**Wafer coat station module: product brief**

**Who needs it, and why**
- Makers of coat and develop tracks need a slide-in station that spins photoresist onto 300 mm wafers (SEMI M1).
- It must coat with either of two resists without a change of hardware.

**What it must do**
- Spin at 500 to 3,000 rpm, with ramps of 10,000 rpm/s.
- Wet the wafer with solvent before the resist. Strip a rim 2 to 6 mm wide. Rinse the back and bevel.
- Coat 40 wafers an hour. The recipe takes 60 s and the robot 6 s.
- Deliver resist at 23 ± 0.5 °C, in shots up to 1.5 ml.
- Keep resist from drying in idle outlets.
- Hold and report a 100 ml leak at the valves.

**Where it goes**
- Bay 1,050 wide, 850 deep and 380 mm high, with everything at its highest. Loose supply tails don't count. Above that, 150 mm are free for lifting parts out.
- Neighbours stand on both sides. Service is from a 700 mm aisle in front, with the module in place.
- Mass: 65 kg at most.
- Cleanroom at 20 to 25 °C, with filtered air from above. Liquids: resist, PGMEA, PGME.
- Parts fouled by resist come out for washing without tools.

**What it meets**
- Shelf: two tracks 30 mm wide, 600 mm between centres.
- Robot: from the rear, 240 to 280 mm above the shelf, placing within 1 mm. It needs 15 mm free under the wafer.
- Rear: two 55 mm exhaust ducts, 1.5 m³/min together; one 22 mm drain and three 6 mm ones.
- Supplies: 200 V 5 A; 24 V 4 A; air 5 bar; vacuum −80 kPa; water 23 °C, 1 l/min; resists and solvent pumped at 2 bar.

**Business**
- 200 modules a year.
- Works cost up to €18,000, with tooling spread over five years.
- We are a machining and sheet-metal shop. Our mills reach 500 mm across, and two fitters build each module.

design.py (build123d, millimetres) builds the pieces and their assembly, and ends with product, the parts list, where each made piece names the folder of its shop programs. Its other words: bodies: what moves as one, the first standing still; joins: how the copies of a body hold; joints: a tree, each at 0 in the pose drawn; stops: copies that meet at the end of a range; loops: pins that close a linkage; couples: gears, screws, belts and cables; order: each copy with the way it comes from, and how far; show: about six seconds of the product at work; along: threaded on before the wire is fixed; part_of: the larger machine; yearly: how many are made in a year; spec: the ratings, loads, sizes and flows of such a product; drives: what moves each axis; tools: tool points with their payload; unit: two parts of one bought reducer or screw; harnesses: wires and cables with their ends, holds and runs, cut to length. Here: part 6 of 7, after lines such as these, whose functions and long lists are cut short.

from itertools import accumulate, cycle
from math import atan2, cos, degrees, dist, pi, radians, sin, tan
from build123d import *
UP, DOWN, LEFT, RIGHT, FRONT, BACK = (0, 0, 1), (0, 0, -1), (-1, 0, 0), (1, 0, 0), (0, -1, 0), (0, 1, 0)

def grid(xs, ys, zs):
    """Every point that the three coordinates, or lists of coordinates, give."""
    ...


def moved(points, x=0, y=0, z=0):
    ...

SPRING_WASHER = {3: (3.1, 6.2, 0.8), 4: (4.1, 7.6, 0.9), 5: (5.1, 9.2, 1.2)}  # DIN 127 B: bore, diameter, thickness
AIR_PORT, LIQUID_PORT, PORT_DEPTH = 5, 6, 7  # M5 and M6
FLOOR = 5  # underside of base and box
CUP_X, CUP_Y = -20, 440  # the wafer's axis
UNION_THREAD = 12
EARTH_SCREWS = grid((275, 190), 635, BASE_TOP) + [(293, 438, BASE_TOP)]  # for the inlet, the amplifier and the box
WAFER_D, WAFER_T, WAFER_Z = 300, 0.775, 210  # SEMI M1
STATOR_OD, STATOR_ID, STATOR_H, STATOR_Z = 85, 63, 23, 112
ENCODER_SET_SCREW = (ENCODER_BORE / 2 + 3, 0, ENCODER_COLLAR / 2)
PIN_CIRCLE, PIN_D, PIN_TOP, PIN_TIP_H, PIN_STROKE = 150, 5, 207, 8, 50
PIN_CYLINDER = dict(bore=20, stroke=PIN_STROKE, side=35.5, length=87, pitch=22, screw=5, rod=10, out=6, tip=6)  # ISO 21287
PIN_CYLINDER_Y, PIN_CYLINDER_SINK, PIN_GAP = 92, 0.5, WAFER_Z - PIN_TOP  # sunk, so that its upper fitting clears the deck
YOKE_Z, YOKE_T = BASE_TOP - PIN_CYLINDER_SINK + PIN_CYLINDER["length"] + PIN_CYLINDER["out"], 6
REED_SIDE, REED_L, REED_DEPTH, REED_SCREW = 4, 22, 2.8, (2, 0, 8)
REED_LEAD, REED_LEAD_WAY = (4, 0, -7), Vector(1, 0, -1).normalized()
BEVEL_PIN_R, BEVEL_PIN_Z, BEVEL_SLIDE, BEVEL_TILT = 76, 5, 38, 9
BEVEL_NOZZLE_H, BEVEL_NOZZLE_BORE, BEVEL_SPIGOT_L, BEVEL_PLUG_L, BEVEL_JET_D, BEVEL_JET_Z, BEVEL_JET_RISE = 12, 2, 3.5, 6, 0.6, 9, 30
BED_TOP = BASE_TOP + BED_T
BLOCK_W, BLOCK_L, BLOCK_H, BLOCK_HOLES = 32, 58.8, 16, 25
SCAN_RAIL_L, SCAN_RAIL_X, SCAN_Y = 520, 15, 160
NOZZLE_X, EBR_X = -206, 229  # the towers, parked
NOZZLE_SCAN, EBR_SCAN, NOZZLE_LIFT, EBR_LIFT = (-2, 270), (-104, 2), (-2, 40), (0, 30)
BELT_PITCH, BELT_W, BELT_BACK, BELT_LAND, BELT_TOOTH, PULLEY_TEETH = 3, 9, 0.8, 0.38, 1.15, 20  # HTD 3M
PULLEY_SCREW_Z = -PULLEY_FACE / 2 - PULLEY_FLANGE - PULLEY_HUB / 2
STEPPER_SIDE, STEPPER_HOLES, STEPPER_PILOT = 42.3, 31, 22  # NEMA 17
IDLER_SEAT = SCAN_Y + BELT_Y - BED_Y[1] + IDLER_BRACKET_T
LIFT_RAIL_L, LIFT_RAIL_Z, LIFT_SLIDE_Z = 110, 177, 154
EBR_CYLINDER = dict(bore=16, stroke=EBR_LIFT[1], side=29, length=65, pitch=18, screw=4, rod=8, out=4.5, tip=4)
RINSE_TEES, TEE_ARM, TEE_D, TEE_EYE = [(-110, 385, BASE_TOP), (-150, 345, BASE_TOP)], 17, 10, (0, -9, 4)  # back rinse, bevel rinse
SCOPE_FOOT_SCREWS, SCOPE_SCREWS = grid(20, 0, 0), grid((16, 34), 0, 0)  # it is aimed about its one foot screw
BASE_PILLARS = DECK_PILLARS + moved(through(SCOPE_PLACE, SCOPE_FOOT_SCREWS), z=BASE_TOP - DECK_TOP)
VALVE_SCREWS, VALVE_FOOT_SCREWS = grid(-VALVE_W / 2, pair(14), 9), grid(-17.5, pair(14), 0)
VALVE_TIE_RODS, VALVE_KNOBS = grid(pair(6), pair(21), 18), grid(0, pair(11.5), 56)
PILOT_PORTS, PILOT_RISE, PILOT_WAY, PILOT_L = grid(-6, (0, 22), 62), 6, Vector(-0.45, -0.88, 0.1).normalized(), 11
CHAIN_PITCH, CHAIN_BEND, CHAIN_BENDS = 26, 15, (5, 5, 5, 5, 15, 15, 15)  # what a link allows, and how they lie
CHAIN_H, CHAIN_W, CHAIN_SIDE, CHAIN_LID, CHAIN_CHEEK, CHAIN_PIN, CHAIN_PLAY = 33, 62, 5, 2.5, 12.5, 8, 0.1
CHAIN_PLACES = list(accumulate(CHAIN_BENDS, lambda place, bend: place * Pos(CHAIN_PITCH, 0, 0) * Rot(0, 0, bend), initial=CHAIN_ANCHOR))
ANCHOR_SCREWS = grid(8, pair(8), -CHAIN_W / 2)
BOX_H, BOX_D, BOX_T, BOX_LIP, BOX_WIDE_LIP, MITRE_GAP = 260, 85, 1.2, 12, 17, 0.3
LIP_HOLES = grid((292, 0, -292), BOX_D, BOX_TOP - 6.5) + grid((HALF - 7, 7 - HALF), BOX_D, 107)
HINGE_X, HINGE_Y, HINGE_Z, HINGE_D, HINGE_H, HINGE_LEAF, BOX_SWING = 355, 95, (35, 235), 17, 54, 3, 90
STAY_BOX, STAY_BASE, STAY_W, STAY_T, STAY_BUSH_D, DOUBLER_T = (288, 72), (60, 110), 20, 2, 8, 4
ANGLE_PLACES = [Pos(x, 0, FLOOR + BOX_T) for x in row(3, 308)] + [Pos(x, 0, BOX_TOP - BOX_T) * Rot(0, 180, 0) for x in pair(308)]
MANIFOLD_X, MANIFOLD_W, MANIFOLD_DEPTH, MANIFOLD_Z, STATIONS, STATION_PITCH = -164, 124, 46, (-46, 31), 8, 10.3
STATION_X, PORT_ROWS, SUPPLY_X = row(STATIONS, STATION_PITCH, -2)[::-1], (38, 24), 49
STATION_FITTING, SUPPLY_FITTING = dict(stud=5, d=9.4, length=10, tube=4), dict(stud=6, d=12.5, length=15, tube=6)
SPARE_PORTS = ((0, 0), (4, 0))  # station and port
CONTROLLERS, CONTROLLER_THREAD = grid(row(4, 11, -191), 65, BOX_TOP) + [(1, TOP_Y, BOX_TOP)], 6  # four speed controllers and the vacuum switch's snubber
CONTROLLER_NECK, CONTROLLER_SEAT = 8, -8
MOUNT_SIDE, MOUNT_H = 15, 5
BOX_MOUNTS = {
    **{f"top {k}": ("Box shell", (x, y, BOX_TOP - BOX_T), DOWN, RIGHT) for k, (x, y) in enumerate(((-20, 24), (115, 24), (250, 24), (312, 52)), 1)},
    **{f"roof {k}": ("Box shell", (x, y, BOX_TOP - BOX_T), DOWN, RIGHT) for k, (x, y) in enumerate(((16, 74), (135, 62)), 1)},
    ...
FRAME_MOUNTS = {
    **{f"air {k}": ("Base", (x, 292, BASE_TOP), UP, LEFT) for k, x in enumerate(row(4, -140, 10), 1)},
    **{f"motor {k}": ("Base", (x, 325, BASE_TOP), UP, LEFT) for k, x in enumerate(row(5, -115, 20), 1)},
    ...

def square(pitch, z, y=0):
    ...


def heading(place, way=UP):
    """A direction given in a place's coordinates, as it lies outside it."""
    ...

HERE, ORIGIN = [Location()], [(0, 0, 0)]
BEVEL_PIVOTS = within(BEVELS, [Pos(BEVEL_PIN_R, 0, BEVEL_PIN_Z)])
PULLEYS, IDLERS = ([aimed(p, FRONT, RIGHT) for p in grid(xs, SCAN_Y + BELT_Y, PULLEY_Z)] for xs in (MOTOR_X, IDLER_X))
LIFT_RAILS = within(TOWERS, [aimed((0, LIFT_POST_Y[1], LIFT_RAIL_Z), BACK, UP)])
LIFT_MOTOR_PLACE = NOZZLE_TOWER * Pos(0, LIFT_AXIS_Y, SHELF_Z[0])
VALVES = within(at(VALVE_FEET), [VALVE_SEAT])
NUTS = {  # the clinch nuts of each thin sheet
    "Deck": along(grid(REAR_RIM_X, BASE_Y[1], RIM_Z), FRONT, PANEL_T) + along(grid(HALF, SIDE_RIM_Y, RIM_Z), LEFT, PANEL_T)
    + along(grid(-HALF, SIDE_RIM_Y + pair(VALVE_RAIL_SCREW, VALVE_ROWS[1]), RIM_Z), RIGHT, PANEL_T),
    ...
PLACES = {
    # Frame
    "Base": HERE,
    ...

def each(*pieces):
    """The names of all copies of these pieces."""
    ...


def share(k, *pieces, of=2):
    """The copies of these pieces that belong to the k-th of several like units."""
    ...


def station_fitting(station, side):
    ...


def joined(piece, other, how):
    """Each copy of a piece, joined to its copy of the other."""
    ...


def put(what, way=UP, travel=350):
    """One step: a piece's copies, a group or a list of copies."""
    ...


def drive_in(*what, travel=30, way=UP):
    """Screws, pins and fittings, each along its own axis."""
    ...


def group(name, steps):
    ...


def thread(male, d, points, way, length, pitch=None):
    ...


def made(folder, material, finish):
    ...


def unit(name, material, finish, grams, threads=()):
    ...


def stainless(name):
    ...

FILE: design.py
def washer_unit(d):
    return unit("spring lock washer M{}, DIN 127 B, {} x {} x {}".format(d, *SPRING_WASHER[d]), "stainless steel A2", "stainless steel", 0.2)


def standoff_unit(length, stud):
    threads = thread(True, 3, ORIGIN, DOWN, stud) + thread(False, 3, [(0, 0, length)], DOWN, 5.2)
    return unit(f"male-female hexagon standoff M3 x {length} + {stud}, 5.5 across flats", "brass", "nickel", round(0.2 * length, 1), threads)


def cylinder_threads(side, length, pitch, screw, **rest):
    return thread(False, screw, square(pitch, 0), UP, 2 * screw) + thread(False, AIR_PORT, grid(0, side / 2, (6, length - 6)), FRONT, 4.5)


def rod_thread(length, out, tip, **rest):
    return thread(False, tip, [(0, 0, length + out)], DOWN, 12)


MIRROR = ("stainless steel 304", "polished stainless steel")
ALUMINIUM, STAINLESS = ("aluminium 6061-T6", "aluminium"), ("stainless steel 304", "stainless steel")
PP, PEEK, UHMW, FR4 = ("PP", "#efeee8 plastic"), ("PEEK", "#c8a874 plastic"), ("UHMW-PE", "white plastic"), ("FR4", "green")
PTFE, PCTFE, PFA = ((grade, "white plastic") for grade in ("PTFE", "PCTFE", "PFA"))
SPIN_MOTOR = "frameless servo motor 85 x 23, bore 51, 200 V 750 W, 2.4 N m, 6.7 N m peak, 5000 rpm"
SPIN_ENCODER = "hollow-shaft encoder 17 bit, bore 12, 5 V"
SCAN_DRIVE = "cleanroom stepper motor NEMA 17 x 48, D shaft 5, 2 A, 0.55 N m"
LIFT_DRIVE = "lead screw stepper motor 17 x 34, Tr8 x 2, 130 long, 0.26 N m"
PIN_DRIVE = "cleanroom air cylinder, bore 20, stroke 50, rod tapped M6"
EBR_DRIVE = "cleanroom air cylinder, bore 16, stroke 30, rod tapped M4"
SCAN_GUIDE, LIFT_GUIDE = (f"profile rail and carriage miniature 15, long, {length} long, 6.37 kN" for length in (SCAN_RAIL_L, LIFT_RAIL_L))
IDLER = "toothed idler pulley HTD 3M, 20 teeth, on ball bearings, stud M5"
DISPENSE_VALVE = "air-operated dispense valve with suck-back, PFA, normally shut, 4 mm tube"
CHAIN = "closed energy chain 28 x 52 inside, R 100"
HINGE = "heavy stainless knuckle hinge 54 x 17"
AIR_STUD, LIQUID_STUD = (thread(True, d, ORIGIN, DOWN, 4) for d in (AIR_PORT, LIQUID_PORT))
BLOCK_THREADS = thread(False, 3, square(BLOCK_HOLES, BLOCK_H), DOWN, 4)
STEPPER_THREADS = thread(False, 3, square(STEPPER_HOLES, 0), DOWN, 4.5)
SPEED_CONTROLLER = "panel speed controller M6 x 0.75, 4 mm tube"
TIE_MOUNT = unit("self-adhesive cable tie mount 15 x 15", "PA66", "white plastic", 1)
EDGE_TRIM = unit("flexible edge trim, U-section, cut to length", "PA66", "white plastic", 2)
CLIP_TRIM = unit("clip-on edge trim, U-section, nylon on a spring steel core, cut to length", "PA66", "white plastic", 2)
HARD_CLINCH_NUT = {"bought": "CLINCH M3", "material": "hardened stainless steel A286", "finish": "stainless steel"}  # the kind made for stainless sheet
LIQUID_FITTING = unit("PFA straight fitting M6, 4 mm tube", "PFA", "white plastic", 3, LIQUID_STUD)
LOW_ELBOW = unit("low elbow fitting M6, 3 mm tube", "PEEK", "black plastic", 2, LIQUID_STUD)

pieces = {
    "Base": made("base", *ALUMINIUM),
    "Runner": made("runner", *UHMW),
    "Runner screw": unit("low-head shoulder screw 6 x 2.4, M4 x 8", "stainless steel", "stainless steel", 3.5, thread(True, 4, ORIGIN, DOWN, 8)),
    "Hinge post": made("hinge_post", *ALUMINIUM),
    "Chain post": made("chain_post", *ALUMINIUM),
    "Post screw": stainless("ISO4762 M6x16"),
    "Pillar": made("pillar", *ALUMINIUM),
    "Pillar screw": stainless("ISO4762 M5x12"),
    "Front wall": made("front_wall", *STAINLESS),
    "Wall trim": CLIP_TRIM,
    "Wall screw": stainless("ISO7380 M4x10"),
    "Left panel": made("left_panel", *STAINLESS),
    "Left panel nut": HARD_CLINCH_NUT,
    "Right panel": made("right_panel", *STAINLESS),
    "Port trim": EDGE_TRIM,
    "Side panel screw": stainless("ISO7380 M4x10"),
    "Side rim screw": stainless("ISO7380 M3x6"),
    "Rear panel": made("rear_panel", *STAINLESS),
    "Rear panel nut": HARD_CLINCH_NUT,
    "Rear panel screw": stainless("ISO7380 M4x10"),
    "Rear rim screw": stainless("ISO7380 M3x6"),
    "Deck": made("deck", *STAINLESS),
    "Deck nut": HARD_CLINCH_NUT,
    "Deck screw": stainless("ISO7380 M5x10"),
    "Well rim": made("well_rim", *STAINLESS),
    "Hole rim": made("hole_rim", *STAINLESS),
    "Deck trim": CLIP_TRIM,
    "Grommet": unit("rubber grommet 14 x 1.5, bore 8", "rubber EPDM", "black rubber", 1),
    "Exhaust riser": made("exhaust_riser", *STAINLESS),
    "Exhaust pipe": made("exhaust_pipe", *STAINLESS),
    "Drain pipe": made("drain_pipe", *STAINLESS),
    "Exhaust socket": made("exhaust_socket", *STAINLESS),
    "Drain socket": made("drain_socket", *STAINLESS),
    "Exhaust O-ring": {"bought": "ORING 50x2.5", "material": "rubber FFKM"},
    "Drain O-ring": {"bought": "ORING 18x2.5", "material": "rubber FFKM"},
    "Rinse tee": unit("PFA union tee with fixing eye, 4 mm tube", "PFA", "white plastic", 6),
    "Tee screw": stainless("ISO4762 M3x10"),
    "Servo amplifier": unit("servo amplifier 200 V 750 W with safe torque off", "aluminium", "dark grey plastic", 1400),
    "Amplifier washer": washer_unit(4),
    "Amplifier screw": stainless("ISO4762 M4x10"),
    "Earth washer": unit("serrated lock washer DIN 6798 A 4.3", "stainless steel", "stainless steel", 0.2),
    "Earth screw": stainless("ISO4762 M4x10"),
    "Power inlet": unit("circular flange receptacle, 4 poles, 250 V 13 A", "aluminium", "nickel", 45),
    "Inlet screw": stainless("ISO7380 M3x6"),
    "Fuse holder": unit("touch-safe snap-in panel fuse holder 5 x 20, with fuse T 6.3 A H 250 V", "PA66", "black plastic", 7),
    "Panel earth screw": stainless("ISO7380 M4x8"),
    "Panel earth washer": unit("serrated lock washer DIN 6798 A 4.3", "stainless steel", "stainless steel", 0.2),
    "Panel earth nut": stainless("ISO4032 M4"),

    "Host lines socket": unit("D-sub 25 panel connector, solder cups", "steel", "nickel", 12),
    "Host bus socket": unit("D-sub 9 panel connector, solder cups", "steel", "nickel", 6),
    "Jack screw": standoff_unit(6, 6),
    "Jack nut": stainless("ISO4032 M3"),
    "Bulkhead union": unit("bulkhead union M12 x 1, 6 mm tube", "stainless steel", "stainless steel", 22, thread(True, UNION_THREAD, ORIGIN, DOWN, 18, 1)),
    "Union nut": stainless("ISO4035 M12x1"),
    "Frame tie mount": TIE_MOUNT,
    "Motor frame": made("motor_frame", *ALUMINIUM),
    "Motor frame screw": stainless("ISO4762 M5x12"),
    "Motor housing": made("motor_housing", *ALUMINIUM),
    "Motor flange": made("motor_flange", *ALUMINIUM),
    "Flange screw": stainless("ISO4762 M5x20"),
    "Housing screw": stainless("ISO4762 M4x20"),
    "Spin motor stator": unit(SPIN_MOTOR, "laminated steel and copper", "copper", 465),
    "Spin motor rotor": unit(SPIN_MOTOR, "steel ring with neodymium magnets", "nickel", 190),
    "Rotor hub": made("rotor_hub", *ALUMINIUM),
    "Spindle shaft": made("spindle_shaft", "stainless steel 17-4PH", "ground steel"),
    "Bearing inner ring": {"bought": "BEARING 6004"},
    "Bearing outer ring": {"bought": "BEARING 6004"},
    "Preload washer": unit("wave spring washer 35 x 41.4, 3 high free, 100 N at 1.5", "spring steel", "black steel", 1.5),
    "Encoder": unit(SPIN_ENCODER, "aluminium", "black plastic", 45),
    "Encoder hub": unit(SPIN_ENCODER, "stainless steel", "stainless steel", 15, thread(False, 3, [ENCODER_SET_SCREW], LEFT, 3)),
    "Encoder set screw": stainless("ISO4026 M3x3"),
    "Encoder screw": stainless("ISO4762 M3x8"),
    "Seal housing": made("seal_housing", *ALUMINIUM),
    "Vacuum seal": unit("rotary shaft seal 8 x 22 x 7, dry-running polymer-filled PTFE lip in a stainless case, vacuum to 2 bar", "PTFE", "stainless steel", 7),
    "Seal housing screw": stainless("ISO4762 M4x12"),
    "Vacuum fitting": unit("push-in fitting M5, 6 mm tube, for vacuum", "nickel-plated brass", "nickel", 5, AIR_STUD),
    "Water elbow": unit("push-in elbow M5, 4 mm tube, for water", "stainless steel", "stainless steel", 5, AIR_STUD),
    "Water plug": unit("screw plug M5 with sealing ring", "stainless steel", "stainless steel", 2, AIR_STUD),
    "Chuck": made("chuck", *PEEK),
    "Chuck O-ring": {"bought": "ORING 12.5x1.5", "material": "rubber FKM"},
    "Drive pin": {**unit("slotted spring pin ISO 8752 3 x 8, heavy duty", "stainless spring steel 301", "stainless steel", 0.3), "flexible": True},
    "Chuck screw": unit("vented socket cap screw M5 x 12, with locking patch", "stainless steel", "stainless steel", 3, thread(True, 5, ORIGIN, DOWN, 12)),
    "Wafer": {**unit("silicon wafer 300 mm", "silicon", "#596070 plastic", 128), "prop": True},
    "Pin cylinder": unit(PIN_DRIVE, "aluminium", "aluminium", 192, cylinder_threads(**PIN_CYLINDER)),
    "Pin cylinder rod": unit(PIN_DRIVE, "stainless steel", "stainless steel", 48, rod_thread(**PIN_CYLINDER)),
    "Pin cylinder screw": stainless("ISO4762 M5x12"),
    "Air elbow": unit("push-in elbow M5, 4 mm tube, 10 bar", "PBT and brass", "light grey plastic", 4, AIR_STUD),
    "Reed switch": unit("cylinder reed switch 24 V, two-wire", "PBT", "black plastic", 0.6, thread(False, 2, [REED_SCREW], LEFT, REED_SIDE)),
    "Reed switch screw": unit("slotted set screw ISO 4766 M2 x 4", "stainless steel A2", "stainless steel", 0.1, thread(True, 2, ORIGIN, DOWN, 4)),
    "Guide rod": unit("hardened guide shaft 8 x 153, one end tapped M4", "stainless steel 440C", "ground steel", 59, thread(False, 4, ORIGIN, UP, 10)),
    "Guide rod screw": stainless("ISO4762 M4x10"),
    "Ball bush": unit("linear ball bush with pilot and oval flange, bore 8, 24 long", "stainless steel 440C", "ground steel", 30),
    "Bush screw": stainless("ISO4762 M3x10"),
    "Pin yoke": made("pin_yoke", *ALUMINIUM),
    "Yoke screw": stainless("ISO10642 M6x16"),
    "Lift pin": made("lift_pin", *STAINLESS),
    "Pin tip": made("pin_tip", *PEEK),
    "Lift pin screw": stainless("ISO7380 M3x12"),
    "Cup base": made("cup_base", *ALUMINIUM),
    "Cup base screw": stainless("ISO4762 M4x10"),
    "Back rinse jet": made("back_rinse_jet", *PCTFE),
    "Feed bush": made("feed_bush", *PCTFE),
    "Jet fitting": LIQUID_FITTING,
    "Fibre head": unit("reflective fibre head M3", "stainless steel", "stainless steel", 1, thread(True, 3, ORIGIN, UP, 11)),
    "Bevel rail": made("bevel_rail", "PEEK ESD", "black plastic"),
    "Bevel rail screw": stainless("ISO4762 M3x10"),
    "Bevel slider": made("bevel_slider", *PEEK),
    "Bevel arm": made("bevel_arm", *PEEK),
    "Bevel pin": unit("centre-grooved pin ISO 8742 3 x 18", "stainless steel A2", "stainless steel", 1),
    "Bevel plug": unit("slotted PEEK screw plug M3 x 6, with PTFE thread seal", "PEEK", PEEK[1], 0.1, thread(True, 3, ORIGIN, DOWN, BEVEL_PLUG_L)),
    "Bevel nozzle": made("bevel_nozzle", *PCTFE),
    "Bevel nozzle screw": stainless("ISO4762 M2x12"),
    "Bevel elbow": LOW_ELBOW,
    "Feed elbow": LOW_ELBOW,
    "Outer cup": made("outer_cup", *PP),
    "Inner cup": made("inner_cup", *PP),
    "Airflow ring": made("airflow_ring", *PP),
    "Ring pin": unit("half-length grooved pin ISO 8745 4 x 28", "stainless steel A2", "stainless steel", 2.8),
    "Cup cover": made("cup_cover", *PP),
    "Scan bed": made("scan_bed", *ALUMINIUM),
    "Bed dowel": stainless("ISO2338 5x12"),
    "Bed screw": stainless("ISO4762 M5x12"),
    "Scan rail": unit(SCAN_GUIDE, "bearing steel", "ground steel", 550),
    "Scan rail block": unit(SCAN_GUIDE, "bearing steel", "ground steel", 92, BLOCK_THREADS),
    "Scan rail screw": stainless("ISO4762 M3x12"),
    "Buffer": unit("urethane stop buffer 15 x 24 with steel core", "rubber PU", "#c9a23c rubber", 8),
    "Buffer screw": stainless("ISO4762 M5x30"),
    "Home sensor": unit("inductive home sensor 24 V, flat, 4 mm range, with ZH socket", "PBT", "black plastic", 6),
    "Sensor screw": stainless("ISO4762 M3x16"),
    "Motor bracket": made("motor_bracket", *ALUMINIUM),
    "Motor bracket screw": stainless("ISO4762 M4x12"),
    "Scan motor": unit(SCAN_DRIVE, "laminated steel", "black paint", 366, STEPPER_THREADS),
    "Scan motor shaft": unit(SCAN_DRIVE, "stainless steel", "ground steel", 7),
    "Scan motor screw": stainless("ISO4762 M3x8"),
    "Scan pulley": unit("timing pulley HTD 3M, 20 teeth, 9 mm belt, bore 5", "aluminium 6061", "aluminium", 11, thread(False, 3, [(0, 7, PULLEY_SCREW_Z)], FRONT, 4.5)),
    "Pulley set screw": stainless("ISO4026 M3x5"),
    "Idler bracket": made("idler_bracket", *ALUMINIUM),
    "Idler bracket screw": stainless("ISO4762 M4x12"),
    "Idler pulley": unit(IDLER, "aluminium 6061", "aluminium", 10),
    "Idler axle": unit(IDLER, "stainless steel", "stainless steel", 10, thread(True, 5, [(0, 0, IDLER_SEAT)], DOWN, 6)),
    "Nozzle belt": {**unit("timing belt HTD 3M, 9 wide, endless, 732 long, 244 teeth", "rubber", "black rubber", 17), "flexible": True},
    "EBR belt": {**unit("timing belt HTD 3M, 9 wide, endless, 408 long, 136 teeth", "rubber", "black rubber", 9), "flexible": True},
    "Nozzle carriage": made("nozzle_carriage", *ALUMINIUM),
    "EBR carriage": made("ebr_carriage", *ALUMINIUM),
    "Carriage screw": stainless("ISO4762 M3x8"),
    "Belt clamp": made("belt_clamp", *ALUMINIUM),
    "Belt clamp screw": stainless("ISO4762 M3x12"),
    "Front scan cover": made("front_scan_cover", *STAINLESS),
    "Rear scan cover": made("rear_scan_cover", *STAINLESS),
    "Scan cover screw": stainless("ISO7380 M3x6"),
    "Lift post": made("lift_post", *ALUMINIUM),
    "Lift post screw": stainless("ISO4762 M4x12"),
    "Lift rail": unit(LIFT_GUIDE, "bearing steel", "ground steel", 116),
    "Lift rail block": unit(LIFT_GUIDE, "bearing steel", "ground steel", 92, BLOCK_THREADS),
    "Lift rail screw": stainless("ISO4762 M3x12"),
    "Lift stop pin": stainless("ISO2338 6x16"),
    "Motor shelf": made("motor_shelf", *ALUMINIUM),
    "Cylinder shelf": made("cylinder_shelf", *ALUMINIUM),
    "Shelf screw": stainless("ISO4762 M4x12"),
    "Lift motor": unit(LIFT_DRIVE, "laminated steel", "black paint", 230, STEPPER_THREADS),
    "Lift lead screw": unit(LIFT_DRIVE, "stainless steel", "stainless steel", 48),
    "Lift nut": unit(LIFT_DRIVE, "brass", "brass", 12),
    "Lift motor screw": stainless("ISO4762 M3x8"),
    "Lift nut screw": stainless("ISO4762 M3x10"),
    "EBR cylinder": unit(EBR_DRIVE, "aluminium", "aluminium", 100, cylinder_threads(**EBR_CYLINDER)),
    "EBR cylinder rod": unit(EBR_DRIVE, "stainless steel", "stainless steel", 24, rod_thread(**EBR_CYLINDER)),
    "EBR cylinder screw": stainless("ISO4762 M4x10"),
    "Lift column": made("lift_column", *ALUMINIUM),
    "Column screw": stainless("ISO4762 M3x10"),
    "Nut block": made("nut_block", *ALUMINIUM),
    "Rod block": made("rod_block", *ALUMINIUM),
    "Lift block screw": stainless("ISO4762 M4x12"),
    "Rod screw": stainless("ISO4762 M4x16"),
    "Tower tie mount": TIE_MOUNT,
    "Tower cover": made("tower_cover", *STAINLESS),
    "Tower side": made("tower_side", *STAINLESS),
    "Tower cover washer": washer_unit(3),
    "Tower cover screw": stainless("ISO7380 M3x6"),
    "Nozzle arm": made("nozzle_arm", *ALUMINIUM),
    "EBR arm": made("ebr_arm", *ALUMINIUM),
    "Arm screw": stainless("ISO4762 M4x16"),
    "Arm cap": made("arm_cap", "PVC", "#c9c9c4 plastic"),
    "Arm cap screw": stainless("ISO4762 M3x25"),
    "Tube holder": made("tube_holder", *STAINLESS),
    "Tube holder washer": washer_unit(3),
    "Tube holder screw": stainless("ISO7380 M3x6"),
    "Arm tie mount": TIE_MOUNT,
    "Water jacket": made("water_jacket", *ALUMINIUM),
    "Jacket screw": stainless("ISO7380 M3x12"),
    "Hose barb": unit("barbed fitting M6 for hose of bore 6.5", "stainless steel", "stainless steel", 6, LIQUID_STUD),
    "Nozzle head": made("nozzle_head", *PCTFE),
    "EBR head": made("ebr_head", *PCTFE),
    "Head screw": stainless("ISO4762 M4x16"),
    "Resist nozzle": made("resist_nozzle", *PFA),
    "Prewet nozzle": made("prewet_nozzle", *PFA),
    "EBR needle": made("ebr_needle", "stainless steel 316L", "stainless steel"),
    "Needle O-ring": {"bought": "ORING 2x1", "material": "rubber FFKM"},
    "Needle set screw": stainless("ISO4026 M3x10"),
    "Head elbow": unit("PFA elbow fitting M6, 4 mm tube, swivelling", "PFA", "white plastic", 5, LIQUID_STUD),
    "Bath pillar screw": stainless("ISO7380 M5x10"),
    "Nozzle bath": made("nozzle_bath", *PTFE),
    "EBR bath": made("ebr_bath", *PTFE),
    "Bath screw": unit("shoulder screw 6 x 10, M5, ISO 7379", "stainless steel A2", "stainless steel", 6, thread(True, 5, ORIGIN, DOWN, 9.5)),
    "Bath lid": made("bath_lid", *PTFE),
    "Bath lid screw": stainless("ISO7380 M3x10"),
    "Bath fitting": LIQUID_FITTING,
    "Drain fitting": unit("PFA straight fitting M6, 6 mm tube", "PFA", "white plastic", 3, LIQUID_STUD),
    "Scope bracket": made("scope_bracket", *STAINLESS),
    "Scope bracket washer": washer_unit(5),
    "Scope bracket screw": stainless("ISO4762 M5x16"),
    "Scope": unit("smart camera 29 x 29 with 25 mm lens, RS-485, 24 V 2 W", "aluminium", "black paint", 90, thread(False, 3, SCOPE_SCREWS, UP, 5)),
    "Scope washer": washer_unit(3),
    "Scope screw": stainless("ISO7380 M3x8"),
    "Valve tray": made("valve_tray", *STAINLESS),
    "Tray screw": stainless("ISO7380 M4x10"),
    "Tray rear screw": stainless("ISO7380 M3x6"),
    "Leak sensor": unit("optical leak sensor 24 V", "PFA", "white plastic", 12, thread(False, 3, ORIGIN, BACK, 7)),
    "Leak sensor screw": stainless("ISO7380 M3x8"),
    "Valve rail": made("valve_rail", *STAINLESS),
    "Valve rail screw": stainless("ISO7380 M3x8"),
    "Valve bracket": made("valve_bracket", *STAINLESS),
    "Valve bracket screw": stainless("ISO7380 M3x6"),
    "Valve body": unit(DISPENSE_VALVE, "PFA", "white plastic", 45, thread(False, 3, VALVE_SCREWS, RIGHT, 6) + thread(False, 3, VALVE_TIE_RODS, DOWN, 8)),
    "Valve actuator": unit(DISPENSE_VALVE, "PPS", "black plastic", 70, thread(True, 3, VALVE_TIE_RODS, DOWN, 8) + thread(False, 5, VALVE_KNOBS, DOWN, 8)
                           + thread(False, 3, moved(PILOT_PORTS, z=-PILOT_RISE), DOWN, 4)),
    "Tube tag": unit("marker tie 2.5 x 100, flag 24 x 9", "PA66", "white plastic", 0.5),
    "Valve knob": unit(DISPENSE_VALVE, "stainless steel", "stainless steel", 8, thread(True, 5, ORIGIN, DOWN, 6)),
    "Pilot elbow": unit("miniature push-in elbow M3, 4 mm tube", "PBT and brass", "#b9b9b4 plastic", 2, thread(True, 3, ORIGIN, DOWN, 3)),
    "Breather": unit("breather plug M3", "brass", "nickel", 0.6, thread(True, 3, ORIGIN, DOWN, 3)),
    "Valve washer": washer_unit(3),
    "Valve screw": stainless("ISO7380 M3x8"),
    "Chain bracket": made("chain_bracket", *STAINLESS),
    "Chain bracket screw": stainless("ISO7380 M4x10"),
    "Chain anchor": unit(CHAIN, "PA6-GF30", "black plastic", 28, thread(False, 4, ANCHOR_SCREWS, UP, CHAIN_SIDE)),
    "Chain link": unit(CHAIN, "PA6-GF30", "black plastic", 22),
    "Chain end link": unit(CHAIN, "PA6-GF30", "black plastic", 22),
    "Anchor screw": stainless("ISO7380 M4x8"),
    "Box shell": made("box_shell", *MIRROR),
    "Catch end": made("catch_end", *MIRROR),
    "Hinge end": made("hinge_end", *MIRROR),
    "Notice": made("notice", "PET", "white plastic"),
    "Hinge stile": made("hinge_stile", *STAINLESS),
    "Hinge doubler": made("hinge_doubler", *STAINLESS),
    "Loom bracket": made("loom_bracket", *STAINLESS),
    "Lower window trim": EDGE_TRIM,
    "Upper window trim": EDGE_TRIM,
    "Catch tab": made("catch_tab", "stainless steel 430", "stainless steel"),
    "Box bumper": unit("self-adhesive rubber bumper 12.7 x 12.7 x 7.6", "polyurethane", "black rubber", 1.3),
    "Lip nut": HARD_CLINCH_NUT,
    "Lip washer": washer_unit(3),
    "Lip screw": stainless("ISO7045 M3x6"),
    "Fixed hinge leaf": unit(HINGE, "stainless steel", "polished stainless steel", 110),
    "Box hinge leaf": unit(HINGE, "stainless steel", "polished stainless steel", 70),
    "Post hinge screw": stainless("ISO7380 M4x10"),
    "Box hinge screw": stainless("ISO7380 M4x12"),
    "Magnetic catch": unit("magnetic catch 40 N", "ABS and ferrite", "black plastic", 30),
    "Catch screw": stainless("ISO4762 M3x20"),
    "Stay": made("stay", *STAINLESS),
    "Stay bush": unit("plain bearing sleeve 6 x 8 x 2.4", "bronze", "bronze", 0.5),
    "Stay screw": unit("low-head shoulder screw 6 x 2.4, M4 x 6", "stainless steel", "stainless steel", 3, thread(True, 4, ORIGIN, DOWN, 6)),
    "Stay doubler": made("stay_doubler", *STAINLESS),
    "Cord clamp": {**unit("nylon P-clip 4.5 mm, 10 wide, M4, black", "PA66", "black plastic", 0.6), "flexible": True},
    "Cord clamp washer": washer_unit(4),
    "Cord clamp screw": stainless("ISO7380 M4x8"),
    "Chassis angle": made("chassis_angle", *STAINLESS),
    "Chassis angle nut": HARD_CLINCH_NUT,
    "Angle washer": washer_unit(3),
    "Angle screw": stainless("ISO7045 M3x5"),
    "Chassis": made("chassis", *STAINLESS),
    "Chassis nut": HARD_CLINCH_NUT,
    "Chassis washer": washer_unit(3),
    "Chassis screw": stainless("ISO7045 M3x6"),
    "Bond washer": unit("serrated lock washer DIN 6798 A 3.2", "stainless steel", "stainless steel", 0.1),
    "Bond screw": stainless("ISO7045 M3x5"),
    "Main board standoff": standoff_unit(10, 4),
    "Main board": made("main_board", *FR4),
    "Main board screw": stainless("ISO7045 M3x6"),
    "Spin board standoff": standoff_unit(20, 6),
    "Spin board": made("spin_board", *FR4),
    "Spin board screw": stainless("ISO7045 M3x6"),
    "Power board standoff": standoff_unit(6, 4),
    "Power board": made("power_board", *FR4),
    "Power board screw": stainless("ISO7045 M3x6"),
    "Driver board standoff": standoff_unit(45, 4),
    "Driver board": made("driver_board", *FR4),
    "Driver shield": made("driver_shield", "steel DC01", "#c9b35e zinc steel"),
    "Driver board screw": stainless("ISO7045 M3x6"),
    "Plate standoff": standoff_unit(15, 4),
    "Manifold plate": made("manifold_plate", "aluminium 5052-H32", "aluminium"),
    "Manifold plate nut": {"bought": "CLINCH M3"},
    "Manifold plate screw": stainless("ISO7045 M3x6"),
    "DIN rail": unit("top-hat rail 35 x 7.5, slotted, 215 long", "aluminium", "aluminium", 28),
    "DIN rail screw": stainless("ISO7045 M3x5"),
    "Valve manifold": unit("solenoid valve manifold, 8 stations of two 3/2 valves, 24 V 0.6 W a coil, 7 bar", "PBT", "#ecece8 plastic", 460,
                           thread(False, 5, grid(STATION_X, PORT_ROWS, MANIFOLD_Z[1]), DOWN, 5) + thread(False, 6, grid(SUPPLY_X, PORT_ROWS, MANIFOLD_Z[1]), DOWN, 5)),
    "Station fitting": unit("round push-in fitting M5, 4 mm tube", "nickel-plated brass", "nickel", 3, AIR_STUD),
    "Supply fitting": unit("round push-in fitting M6, 6 mm tube", "nickel-plated brass", "nickel", 7, thread(True, 6, ORIGIN, DOWN, 4)),
    "Port plug": unit("push-in blanking plug 4 mm", "PBT", "black plastic", 1),
    "Silencer": unit("push-in exhaust silencer 6 mm, sintered", "PE", "white plastic", 1),
    "Rail end clamp": unit("end clamp for 35 mm rail", "steel", "zinc steel", 15),
    "Fibre amplifier": unit("two-channel fibre sensor amplifier 24 V with bracket", "PC", "#3c3d4e plastic", 25),
    "Fibre amplifier screw": stainless("ISO7045 M3x5"),
    "Vacuum valve": unit("3/2 solenoid valve for vacuum, normally open, 24 V 3 W", "aluminium", "nickel", 110),
    "Vacuum valve screw": stainless("ISO7045 M3x25"),
    "Vacuum tee": unit("push-in tee 6 mm with 4 mm branch and fixing eye", "PBT", "black plastic", 6),
    "Vacuum tee screw": stainless("ISO4762 M3x8"),
    "Supply relay": unit("relay 24 V 10 A on a screw socket", "PBT", "black plastic", 50),
    "Relay screw": stainless("ISO7045 M3x5"),
    "Tube bracket": made("tube_bracket", *STAINLESS),
    "Tube bracket nut": HARD_CLINCH_NUT,
    "Tube bracket washer": washer_unit(3),
    "Tube bracket screw": stainless("ISO7045 M3x5"),
    "Tube tie screw": stainless("ISO7045 M3x5"),
    "Speed controller": unit(SPEED_CONTROLLER, "PBT and brass", "dark grey plastic", 10,
                             thread(True, CONTROLLER_THREAD, ORIGIN, UP, CONTROLLER_NECK, 0.75) + thread(False, 3, ORIGIN, UP, CONTROLLER_NECK)),
    "Controller needle": unit(SPEED_CONTROLLER, "brass", "nickel", 2, thread(True, 3, ORIGIN, UP, CONTROLLER_NECK)),
    "Controller nut": stainless("ISO4035 M6x0.75"),
    "Vacuum switch": unit("digital vacuum switch 24 V, 0 to -101 kPa, panel clip", "PBT", "#e6e6e2 plastic", 45),
    "Top socket": unit("snap-in panel socket, 12 poles", "PBT", "black plastic", 10),
    "Box tie mount": TIE_MOUNT,
    "Host plug": unit("latching cable plug, 2 poles, 24 V 10 A", "PBT", "black plastic", 9),
}

ARMS = ("nozzle", "EBR")
MOUNTS = BOX_MOUNTS | FRAME_MOUNTS
MOUNT_COPY = dict(zip(MOUNTS, each("Box tie mount", "Frame tie mount")))
MOUNTS_ON = {on: [MOUNT_COPY[name] for name in MOUNTS if MOUNTS[name][0] == on] for on, *rest in MOUNTS.values()}
LINKS = each("Chain link", "Chain end link")
CHAIN_STRAIGHT = {f"chain {k + 1}": -bend for k, bend in enumerate(CHAIN_BENDS)}
BELT_RATIO = 360 / (PULLEY_TEETH * BELT_PITCH)
ON_CARRIAGE = ("Scan rail block", "Carriage screw", "Belt clamp", "Belt clamp screw", "Lift post", "Lift post screw", "Lift rail", "Lift rail screw", "Lift stop pin", "Shelf screw",
               "Tower tie mount", "Tower cover", "Tower side", "Tower cover washer", "Tower cover screw")
ON_COLUMN = ("Lift rail block", "Lift column", "Column screw", "Lift block screw", "Arm screw", "Head screw", "Arm tie mount")
IN_BOX = [piece for piece in list(PLACES)[list(PLACES).index("Box shell"):]
          if piece not in ("Fixed hinge leaf", "Post hinge screw", "Magnetic catch", "Catch screw", "Stay", "Stay bush", "Stay screw")]

bodies = {
    "frame": ["Base-1"],
    "spindle": each("Spindle shaft", "Rotor hub", "Spin motor rotor", "Bearing inner ring", "Encoder hub", "Encoder set screw", "Chuck", "Chuck O-ring", "Drive pin", "Chuck screw"),
    "wafer": ["Wafer-1"],
    "pins": each("Pin cylinder rod", "Pin yoke", "Yoke screw", "Ball bush", "Bush screw", "Lift pin", "Pin tip", "Lift pin screw"),
    "nozzle tower": share(0, *ON_CARRIAGE) + each("Nozzle carriage", "Motor shelf", "Lift motor", "Lift motor screw") + ["Home sensor-3", "Sensor screw-3"],
    "nozzle arm": share(0, *ON_COLUMN) + each("Nut block", "Lift nut", "Lift nut screw", "Nozzle arm", "Arm cap", "Arm cap screw", "Tube holder", "Tube holder washer", "Tube holder screw", "Nozzle head",
                                              "Resist nozzle", "Prewet nozzle", "Water jacket", "Jacket screw", "Hose barb") + each("Head elbow")[:3] + ["Water plug-2"],
    "lift screw": ["Lift lead screw-1"],
    "EBR tower": share(1, *ON_CARRIAGE, "Air elbow", "Reed switch", "Reed switch screw") + each("EBR carriage", "Cylinder shelf", "EBR cylinder", "EBR cylinder screw"),
    "EBR arm": share(1, *ON_COLUMN) + each("Rod block", "Rod screw", "EBR cylinder rod", "EBR arm", "EBR head", "EBR needle", "Needle O-ring", "Needle set screw") + ["Head elbow-4"],
    **{f"{arm} pulley": share(k, "Scan motor shaft", "Scan pulley", "Pulley set screw") for k, arm in enumerate(ARMS)},
    **{f"{arm} idler": share(k, "Idler pulley") for k, arm in enumerate(ARMS)},
    **{f"bevel nozzle {k + 1}": share(k, "Bevel arm", "Bevel plug", "Bevel nozzle", "Bevel nozzle screw", "Bevel elbow") for k in range(2)},
    **{f"bevel slider {k + 1}": share(k, "Bevel slider", "Bevel pin") for k in range(2)},
    "box": each(*IN_BOX) + share(0, "Stay bush", "Stay screw"),  # the host plug only hangs on the box's cable
    "stay": ["Stay-1"],
    **{f"link {k + 1}": [link] for k, link in enumerate(LINKS)},
}

joins = [
    *joined("Exhaust socket", "Deck", "weld"), *joined("Exhaust riser", "Exhaust socket", "weld"), *joined("Exhaust pipe", "Exhaust riser", "weld"),  # TIG, liquid-tight
    *joined("Drain socket", "Deck", "weld"), *joined("Drain pipe", "Drain socket", "weld"),
    *joined("Well rim", "Deck", "weld"), *joined("Hole rim", "Deck", "weld"),  # liquid-tight too
    *joined("Catch end", "Box shell", "weld"), *joined("Hinge end", "Box shell", "weld"),  # corner seams, polished over
    *joined("Hinge stile", "Hinge end", "weld"), *joined("Catch tab", "Catch end", "weld"), *joined("Stay doubler", "Box shell", "weld"),  # spot welds
    *joined("Box bumper", "Catch end", "glue"),
    *joined("Hinge doubler", "Hinge end", "weld"), *joined("Hinge doubler", "Box shell", "weld"), *joined("Hinge doubler", "Stay doubler", "weld"),  # TIG stitches
    ["Loom bracket-1", "Hinge stile-1", "weld"], ["Loom bracket-2", "Hinge doubler-1", "weld"],
    *joined("Grommet", "Deck", "snap"), *joined("Port trim", "Right panel", "snap"), *joined("Wall trim", "Front wall", "clamp"), *joined("Deck trim", "Deck", "clamp"),
    *[[trim, sheet, "snap"] for trim in each("Lower window trim", "Upper window trim") for sheet in each("Hinge stile", "Hinge end", "Hinge doubler")],
    *joined("Spin motor stator", "Motor housing", "glue"), *joined("Spin motor rotor", "Rotor hub", "glue"), *joined("Rotor hub", "Spindle shaft", "press"),
    *joined("Bearing inner ring", "Spindle shaft", "press"), *joined("Drive pin", "Spindle shaft", "press"),
    *joined("Vacuum seal", "Seal housing", "press"),
    *joined("Pin tip", "Lift pin", "press"), *joined("Lift stop pin", "Lift post", "press"), *joined("Bed dowel", "Base", "press"), *joined("Feed bush", "Cup base", "press"),
    *joined("Back rinse jet", "Cup base", "press"), *joined("Bevel pin", "Bevel slider", "press"), *joined("Bevel nozzle", "Bevel arm", "press"),
    *joined("Outer cup", "Deck", "rests"), *joined("Inner cup", "Outer cup", "rests"), *joined("Cup cover", "Outer cup", "rests"),
    *joined("Ring pin", "Airflow ring", "press"), *joined("Ring pin", "Outer cup", "rests"),
    ["Arm tie mount-1", "Nozzle arm-1", "glue"], ["Arm tie mount-2", "EBR arm-1", "glue"],
    *joined("Notice", "Box shell", "glue"), *[[nut, sheet, "press"] for nut, sheet in zip(each("Lip nut"), 3 * each("Box shell") + each("Hinge end", "Catch end"))],
    *[join for sheet in NUTS for join in joined(f"{sheet} nut", sheet, "press")],  # the sheet flows into a clinch nut's knurl and groove
    *joined("Fuse holder", "Rear panel", "snap"), *joined("Vacuum switch", "Box shell", "snap"), *joined("Top socket", "Box shell", "snap"),
    *[[MOUNT_COPY[name], f"{mount[0]}-1", "glue"] for name, mount in MOUNTS.items()], *joined("Tower tie mount", "Lift post", "glue"),
    *joined("Valve manifold", "DIN rail", "snap"), *joined("Rail end clamp", "DIN rail", "snap"),  # the end clamps hook on, and their screws then grip the rail
    *[[plug, station_fitting(*spare), "press"] for plug, spare in zip(each("Port plug"), SPARE_PORTS)], ["Silencer-1", "Supply fitting-2", "press"],  # held by the fittings' collets
]

joints = [
    {"name": "spin", "type": "hinge", "on": "frame", "moves": "spindle", "at": [CUP_X, CUP_Y, STATOR_Z], "axis": UP},
    {"name": "pin lift", "type": "slide", "on": "frame", "moves": "pins", "at": [CUP_X, CUP_Y + PIN_CYLINDER_Y, YOKE_Z], "axis": UP, "range": [0, PIN_STROKE]},
    {"name": "wafer lift", "type": "slide", "on": "spindle", "moves": "wafer", "at": [CUP_X, CUP_Y, WAFER_Z], "axis": UP, "range": [0, PIN_STROKE - PIN_GAP],
     "loose": True},  # vacuum holds it on the chuck, and the pins carry it up
    {"name": "nozzle scan", "type": "slide", "on": "frame", "moves": "nozzle tower", "at": [NOZZLE_X, SCAN_Y, BED_TOP], "axis": RIGHT, "range": NOZZLE_SCAN,
     "after": {"nozzle lift": NOZZLE_LIFT[1], "wafer lift": 0}},
    {"name": "nozzle lift", "type": "slide", "on": "nozzle tower", "moves": "nozzle arm", "at": LIFT_RAILS[0].position, "axis": UP, "range": NOZZLE_LIFT},
    {"name": "lift screw", "type": "hinge", "on": "nozzle tower", "moves": "lift screw", "at": LIFT_MOTOR_PLACE.position, "axis": UP},
    {"name": "EBR scan", "type": "slide", "on": "frame", "moves": "EBR tower", "at": [EBR_X, SCAN_Y, BED_TOP], "axis": RIGHT, "range": EBR_SCAN,
     "after": {"EBR lift": EBR_LIFT[1], "wafer lift": 0}},
    {"name": "EBR lift", "type": "slide", "on": "EBR tower", "moves": "EBR arm", "at": LIFT_RAILS[1].position, "axis": UP, "range": EBR_LIFT},
    *[{"name": f"{arm} {wheel}", "type": "hinge", "on": "frame", "moves": f"{arm} {wheel}", "at": place.position, "axis": FRONT}
      for wheel, places in (("pulley", PULLEYS), ("idler", IDLERS)) for arm, place in zip(ARMS, places)],
    *[{"name": f"bevel slide {k + 1}", "type": "slide", "on": "frame", "moves": f"bevel slider {k + 1}", "at": pivot.position, "axis": heading(pivot, LEFT), "range": [0, BEVEL_SLIDE],
       "after": {f"bevel tilt {k + 1}": BEVEL_TILT}, "holds_by": "hand"} for k, pivot in enumerate(BEVEL_PIVOTS)],
    *[{"name": f"bevel tilt {k + 1}", "type": "hinge", "on": f"bevel slider {k + 1}", "moves": f"bevel nozzle {k + 1}", "at": pivot.position, "axis": heading(pivot, FRONT),
       "range": [0, BEVEL_TILT], "holds_by": "hand"} for k, pivot in enumerate(BEVEL_PIVOTS)],
    {"name": "box swing", "type": "hinge", "on": "frame", "moves": "box", "at": [HINGE_X, HINGE_Y, HINGE_Z[0]], "axis": UP, "range": [0, BOX_SWING], "after": CHAIN_STRAIGHT, "holds_by": "hand"},
    {"name": "stay", "type": "hinge", "on": "box", "moves": "stay", "at": [*STAY_BOX, FLOOR], "axis": UP},
    *[{"name": f"chain {k + 1}", "type": "hinge", "on": f"link {k}" if k else "frame", "moves": f"link {k + 1}", "at": place.position, "axis": heading(place),
       "range": [-bend, CHAIN_BEND - bend], "after": {link: turn for link, turn in CHAIN_STRAIGHT.items() if link != f"chain {k + 1}"},  # curled all at once, they meet the box
       "holds_by": ["Chain anchor-1", *LINKS][k:k + 2]}  # the hoses inside keep the curl, not the pins
      for k, (place, bend) in enumerate(zip(CHAIN_PLACES[1:], CHAIN_BENDS))],
]


def clinched(sheet, k=0):
    """A copy of a sheet, made up with its clinch nuts."""
    name = each(sheet)[k]
    return group(f"{name} with nuts", [*put(name), *drive_in(share(k, f"{sheet} nut", of=len(each(sheet))), travel=5)])


# Screws on what turns or travels are set with thread lock, unless they stand on a spring washer or in plastic.
order = [
    *put("Base"), *put(each("Hinge post", "Chain post", "Motor frame", "Guide rod") + each("Pillar")[:len(BASE_PILLARS)]),
    *drive_in("Post screw", "Pillar screw", "Motor frame screw", "Guide rod screw"),
    *put(each("Pin cylinder", "Pin cylinder rod")), *drive_in("Pin cylinder screw", share(0, "Air elbow")), *put(share(0, "Reed switch")), *drive_in(share(0, "Reed switch screw"), travel=8),
    *put("Runner", DOWN, 30), *drive_in("Runner screw"),
    *group("rotor", [
        *put("Spindle shaft"), *put("Rotor hub"), *put("Spin motor rotor"),
        *put(share(0, "Bearing inner ring", "Bearing outer ring"), DOWN), *put(share(1, "Bearing inner ring", "Bearing outer ring"))]),
    *group("seal unit", [*put("Seal housing"), *put("Vacuum seal"), *drive_in("Vacuum fitting")]),
    *group("spin motor", [
        *put("Motor housing"), *put("Spin motor stator"), *put("@rotor"), *put("Preload washer"), *put("Motor flange"), *drive_in("Housing screw", ["Water plug-1"], "Water elbow"),
        *put(each("Encoder", "Encoder hub"), DOWN), *drive_in("Encoder screw", "Encoder set screw"), *put("@seal unit", DOWN), *drive_in("Seal housing screw")]),
    *put(MOUNTS_ON["Base"]), *put("@spin motor"), *drive_in("Flange screw"),
    *group("yoke", [*put("Pin yoke"), *put("Ball bush", DOWN), *put("Lift pin"), *drive_in("Bush screw", "Lift pin screw"), *put("Pin tip")]),
    *put("@yoke"), *drive_in("Yoke screw"),
    *drive_in("Bed dowel"), *put("Scan bed"), *drive_in("Bed screw"), *put("Scan rail"), *drive_in("Scan rail screw"),
    *[{"put": share(k, "Scan rail block"), "path": [[SCAN_RAIL_X - SCAN_RAIL_L / 2 - 35 - x, 0, 0], [0, 0, 350]]} for k, x in ((1, EBR_X), (0, NOZZLE_X))],
    *put(each("Buffer") + each("Home sensor")[:2]), *drive_in("Buffer screw", each("Sensor screw")[:2], travel=40),
    *put(each("Motor bracket", "Idler bracket") + MOUNTS_ON["Scan bed"]), *drive_in("Motor bracket screw", "Idler bracket screw"),
    *[step for k, plate in enumerate(("Nozzle carriage", "EBR carriage")) for step in (
        *group(f"carriage {k + 1}", [*put(plate), *put(share(k, "Lift post")), *drive_in(share(k, "Lift post screw"))]), *put(f"@carriage {k + 1}"),
        *put(share(k, "Scan motor", "Scan motor shaft"), BACK, 40), *put(share(k, "Idler axle", "Idler pulley"), FRONT, 15))],
    *drive_in("Carriage screw", "Scan motor screw"), *put("Scan pulley", FRONT, 30), *drive_in("Pulley set screw"),  # on the shaft's flat
    {"put": each("Nozzle belt", "EBR belt"), "in_place": "wound"},  # slipped over the pulleys while the idler is slack
    *put("Belt clamp", FRONT, 25), *drive_in("Belt clamp screw"),
    *put(each("Front scan cover", "Rear scan cover")), *drive_in("Scan cover screw"),
    *put("Lift rail", BACK, 40), *drive_in("Lift rail screw"), *put("Lift rail block"), *drive_in("Lift stop pin"),
    *put(["Home sensor-3", *each("Tower tie mount")], BACK, 40), *drive_in(["Sensor screw-3"]),
    *group("lift drive", [*put("Motor shelf"), *put(each("Lift motor", "Lift lead screw", "Lift nut"), DOWN), *drive_in("Lift motor screw")]),
    *group("EBR drive", [*put("Cylinder shelf"), *put(each("EBR cylinder", "EBR cylinder rod")), *drive_in("EBR cylinder screw", share(1, "Air elbow")),
                         *put(share(1, "Reed switch")), *drive_in(share(1, "Reed switch screw"))]),
    *put("@lift drive", BACK, 90), *drive_in(share(0, "Shelf screw")),
    *[step for k, lifter in enumerate(("Nut block", "Rod block")) for step in (
        *group(f"column {k + 1}", [*put(share(k, "Lift column")), *put(lifter, BACK), *drive_in(share(k, "Lift block screw"))]), *put(f"@column {k + 1}"))],
    *drive_in("Column screw", "Lift nut screw"), *put("@EBR drive", BACK, 90), *drive_in(share(1, "Shelf screw"), "Rod screw"),
    *put(each("Tower cover", "Tower side")), *drive_in("Tower cover washer", "Tower cover screw"),
    *put(each("Servo amplifier", "Rinse tee", "Earth washer") + MOUNTS_ON["Hinge post"]), *put(MOUNTS_ON["Chain post"], LEFT),
    *drive_in("Amplifier washer", "Amplifier screw", "Tee screw", "Earth screw"),
    *[step for k in range(2) for step in group(f"duct {k + 1}", [*put(share(k, "Exhaust socket")), *put(share(k, "Exhaust riser"), DOWN), *put(share(k, "Exhaust pipe"), DOWN)])],
    *group("drain", [*put("Drain socket"), *put("Drain pipe", DOWN)]),
    *group("deck", [
        *put("Deck"), *drive_in("Deck nut"), *put("@duct 1", DOWN), *put("@duct 2", DOWN), *put("@drain", DOWN), *put(each("Well rim", "Hole rim")),
        *put(each("Deck trim", "Grommet", "Exhaust O-ring", "Drain O-ring")),
        *put(each("Pillar")[len(BASE_PILLARS):]), *drive_in("Bath pillar screw"),
        {"put": MOUNTS_ON["Deck"][:4], "path": [[0, 0, -10], [0, 120, 0]]}, *drive_in(MOUNTS_ON["Deck"][4:])]),
    *put("@deck"), *drive_in("Deck screw"),
    *put(each("Nozzle bath", "EBR bath")), *drive_in("Bath screw", "Bath fitting", each("Drain fitting")[:2]), *put("Bath lid"), *drive_in("Bath lid screw"),
    *group("cup base", [
        *put("Cup base"), *put(each("Back rinse jet", "Feed bush", "Bevel rail")), *put("Fibre head", DOWN),
        *drive_in("Jet fitting", ["Drain fitting-3"], "Feed elbow", "Bevel rail screw"), *put("Bevel slider")]),
    *put("@cup base"), *drive_in("Cup base screw"), *put("Outer cup"), *put("Inner cup"),
    *[step for k in range(2) for step in (
        *group(f"bevel arm {k + 1}", [*put(share(k, "Bevel arm")), *drive_in(share(k, "Bevel plug"), share(k, "Bevel elbow"), share(k, "Bevel nozzle"), share(k, "Bevel nozzle screw"))]),
        *put(f"@bevel arm {k + 1}"))],
    *drive_in("Bevel pin", "Drive pin", travel=20), *put("Chuck O-ring"), *put("Chuck"), *drive_in("Chuck screw"),
    *group("airflow ring", [*put("Airflow ring"), *drive_in("Ring pin")]), *put("@airflow ring"), *put("Cup cover"),
    *group("nozzle arm", [
        *put("Nozzle head"), *drive_in("Resist nozzle", "Prewet nozzle", way=DOWN), *put("Nozzle arm"), *drive_in(share(0, "Head screw"), each("Head elbow")[:3]),
        *put(["Water jacket-1", "Arm tie mount-1"]), *drive_in("Jacket screw", "Hose barb", ["Water plug-2"]), *put("Tube holder"), *drive_in("Tube holder washer", "Tube holder screw")]),
    *group("EBR arm", [*put("EBR head"), *put("EBR needle", DOWN), *put("Needle O-ring"),
                       *put("EBR arm"), *drive_in("Needle set screw", share(1, "Head screw"), ["Head elbow-4", "Arm tie mount-2"])]),
    *put("@nozzle arm"), *put("@EBR arm"), *drive_in("Arm screw"), *put("Arm cap"), *drive_in("Arm cap screw", travel=45),
    *group("scope", [*put("Scope bracket"), *put("Scope"), *drive_in("Scope washer", "Scope screw")]), *put("@scope"), *drive_in("Scope bracket washer", "Scope bracket screw"),
    *group("rear panel", [
        *put("Rear panel"), *drive_in("Rear panel nut"), *put(each("Bulkhead union", "Power inlet", "Fuse holder", "Host lines socket", "Host bus socket"), BACK),
        *drive_in("Union nut", "Inlet screw", "Jack screw", "Jack nut", "Panel earth screw", "Panel earth washer", "Panel earth nut")]),
    *put("@rear panel", BACK), *clinched("Left panel"), *put("@Left panel-1 with nuts", LEFT),
    *put("Right panel", RIGHT), *put("Port trim", RIGHT), *put("Front wall", FRONT), *put("Wall trim", (-0.6, 0, 0.8)), *put(MOUNTS_ON["Front wall"]),
    *drive_in("Rear panel screw", "Rear rim screw", "Side panel screw", "Side rim screw", "Wall screw"),
    *put("Magnetic catch", LEFT), *drive_in("Catch screw"),
    *put("Valve tray", LEFT), *drive_in("Tray screw", "Tray rear screw"), *put(["Leak sensor-1", *MOUNTS_ON["Valve tray"]]), *drive_in("Leak sensor screw"),
    *put("Valve rail", LEFT), *drive_in("Valve rail screw"),
    *[step for k in range(len(VALVES)) for step in (
        *group(f"valve {k + 1}", [
            *put(f"Valve bracket-{k + 1}"), *put(share(k, "Valve body", "Valve actuator", "Valve knob", of=len(VALVES)), RIGHT),
            *drive_in(share(k, "Valve washer", of=len(VALVES)), share(k, "Valve screw", of=len(VALVES)))]),
        *put(f"@valve {k + 1}"), *drive_in(share(k, "Valve bracket screw", of=len(VALVES))))],
    *drive_in("Pilot elbow", "Breather", travel=15),
    *group("box", [
        *put("Box shell"), *put("Stay doubler", RIGHT), *put("Hinge doubler", RIGHT), *put("Hinge end", RIGHT), *put("Catch end", LEFT),
        *put("Hinge stile", RIGHT), *put("Loom bracket-1", RIGHT), {"put": ["Loom bracket-2"], "path": [[-15, 0, 0], [0, 120, 0]]}, *put(each("Catch tab", "Box bumper"), LEFT), *put("Notice", FRONT),
        *put(each("Lower window trim", "Upper window trim"), RIGHT),
        *[{"put": [name], "path": [[0, -1.1, 0], [-0.1 * x, 0, -30], [0, 60, 0]]} for name, (x, y, z) in zip(each("Lip nut"), LIP_HOLES)],
        *[step for k, place in enumerate(ANGLE_PLACES) for step in (
            *clinched("Chassis angle", k), {"put": [f"@Chassis angle-{k + 1} with nuts"], "path": [heading(place, (0, 0, 20)), [0, 120, 0]]})],
        *drive_in("Angle washer", "Angle screw"),
        *clinched("Chassis"), *clinched("Tube bracket"), *clinched("Manifold plate"), *put("@Chassis-1 with nuts", BACK),
        *drive_in("Chassis washer", "Chassis screw", "Bond washer", "Bond screw", "Main board standoff", "Power board standoff", "Driver board standoff", "Plate standoff"),
        {"put": ["@Tube bracket-1 with nuts"], "path": [[0, 2, -2], [0, 0, -33], [0, 120, 0]]}, {"put": each("Speed controller", "Controller needle"), "path": [[0, 0, -35], [0, 120, 0]]},
        *drive_in("Tube bracket washer", "Tube bracket screw", "Tube tie screw", "Controller nut"),
        *put(each("Main board", "Power board", "Driver board", "Vacuum valve", "Vacuum tee", "Supply relay"), BACK), *put("Driver shield", BACK),
        *drive_in("Main board screw", "Spin board standoff", "Power board screw", "Driver board screw", "Vacuum valve screw", "Vacuum tee screw", "Relay screw"),
        *put("Spin board", BACK), *drive_in("Spin board screw"),
        *put("@Manifold plate-1 with nuts", BACK), *drive_in("Manifold plate screw"),
        *put(each("DIN rail", "Fibre amplifier"), BACK), *drive_in("DIN rail screw", "Fibre amplifier screw"),
        *put(each("Valve manifold", "Rail end clamp"), BACK), *drive_in("Station fitting", "Supply fitting", "Port plug", "Silencer", travel=15),
        *put(each("Vacuum switch", "Top socket")), *drive_in("Lip washer", "Lip screw"),
        *[{"put": [name], "path": [heading(place, (0, 0, 1 + (BOX_WIDE_LIP if name in MOUNTS_ON["Catch end"] else BOX_LIP))), [0, 120, 0]]}
          for name, place in zip(each("Box tie mount"), PLACES["Box tie mount"])],
        {"put": ["Cord clamp-1"], "path": [[0, 0, BOX_LIP], [0, 120, 0]]}, *drive_in("Cord clamp washer", "Cord clamp screw"),
        *put(share(0, "Box hinge leaf", "Fixed hinge leaf"), RIGHT), *put(share(1, "Box hinge leaf", "Fixed hinge leaf"), RIGHT), *drive_in("Box hinge screw")]),
    *put("@box", FRONT), *drive_in("Post hinge screw"), *put("Stay", DOWN, 30), *drive_in("Stay bush", "Stay screw"),
    *group("chain", [*put("Chain bracket"), *drive_in("Chain anchor", "Anchor screw", travel=10)]),
    *put("@chain"), *drive_in("Chain bracket screw"), *[{"put": [link], "in_place": "opened"} for link in LINKS],  # each link's cheeks spring over the last one's pins
    *put("Tube tag", FRONT, 40), *put("Host plug", RIGHT), *put("Wafer"),
]


# Tubes and cables


def spot(place, x=0, y=0, z=0):
    return [round(v, 2) for v in (place * Pos(x, y, z)).position]


def port(copy, point, way, by="fitting", across=None):
    """The end of a tube or cable on a copy, from a point and ways in the piece's coordinates."""
    piece, _, number = copy.rpartition("-")
    place = PLACES[piece][int(number) - 1]
    return {"on": copy, "by": by, "at": spot(place, *point), "out": heading(place, tuple(way)), **({"row": heading(place, across)} if across else {})}


def tied(bundle, *names):
    """Ties round a bundle of that diameter, on the mounts named."""
    return {name: {"tie": MOUNT_COPY[name], "at": list(Vector(foot) + Vector(face) * (MOUNT_H + bundle / 2)), "along": way}
            for name, (on, foot, face, way) in MOUNTS.items() if name in names}


def lane(name, first, last):
    """A straight run along a row of mounts."""
    names = [f"{name} {k}" for k in range(first, last + 1)]
    return [names[0], *[step for a, b in zip(names, names[1:]) for step in (round(dist(MOUNTS[a][1], MOUNTS[b][1]) + 0.4), b)]]


def tower_tie(number, bundle):
    return {"tie": f"Tower tie mount-{number}", "at": spot(PLACES["Tower tie mount"][number - 1], z=MOUNT_H + bundle / 2), "along": RIGHT}


def plugs(*sockets, **more):
    return {name: {"board": SOCKETS[name]["board"], "ref": SOCKETS[name]["ref"], "keyed": "label and length", **more} for name in sockets}

def station_port(station, side):
    return port(station_fitting(station, side), (0, 0, STATION_FITTING["length"]), UP)


def reed_lead(number):
    return port(f"Reed switch-{number}", REED_LEAD, REED_LEAD_WAY, "lead")


def hose(kind, d, start, end):
    return {"kind": kind, "d": d, "from": start, "to": end}


def tube(name, size, start, way, end, after="@cup base"):
    """A tube by itself, from one port to another."""
    return {"name": name, "after": after, "ends": {"in": start, "out": end}, "holds": tied(size[1], *way), "runs": [["in", *way, "out"]], "cables": [hose(*size, "in", "out")]}


def earth_ring(number, way):
    return {"on": f"Earth screw-{number}", "by": "ring M4", "at": EARTH_SCREWS[number - 1], "out": way, "row": UP}


def tee_port(copy, way):
    return port(copy, Vector(way) * TEE_ARM + Vector(0, 0, TEE_D / 2), way)


def cable(kind, d, start, end, cores, amps):
    return {**hose(kind, d, start, end), "cores": [[net, str(k + 1), str(k + 1), colour, amps] for k, (net, colour) in enumerate(cores.items())]}


def cores(kind, d, socket, end, amps, colours=("white", "brown", "green", "yellow", "grey"), skip=0):
    """A cable from a board's socket, pin for pin; at its other end it may skip so many pins."""
    return {**hose(kind, d, socket, end), "cores": [[net, str(pin), str(pin + skip), colour, amps] for (pin, net), colour in zip(SOCKETS[socket]["nets"], cycle(colours))]}


def wires(socket, end, size, colours, amps):
    """Single wires from a board's socket, pin for pin."""
    return [[net, f"{socket}.{pin}", f"{end}.{pin}", f"{size} {colour}", amps] for (pin, net), colour in zip(SOCKETS[socket]["nets"], cycle(colours))]


def dressed(*via):
    return {"via": list(via), "dressed": True}


def wrapped(*via):
    return {"via": list(via), "cover": "white spiral"}


CLEAR_TUBE, BLUE_HOSE, YELLOW_TUBE, GREEN_TUBE = ("white PFA hose 4x3", 4), ("light blue PU hose 10x6.5", 10), ("yellow PU hose 4x2.5", 4), ("green PU hose 6x4", 6)
FINE_TUBE, DRAIN_TUBE = ("white PFA hose 3x2", 3), ("white PFA hose 6x4", 6)
VACUUM_TUBE, GAUGE_TUBE, FIBRE = ("black PU hose 6x4", 6), ("grey PU hose 4x2.5", 4), ("black plastic fibre", 2.2)
SIGNAL_CABLE, REED_CABLE = ("4x0.14 grey cable", 4), ("2x0.08 grey robot cable", 2.6)
SENSOR_COLOURS, RAINBOW = ("brown", "black", "blue"), ("brown", "red", "orange", "yellow", "green", "blue", "violet", "grey", "white", "black")
PAIRED, RIBBON = ("blue", "grey"), ("white", "white", "green")
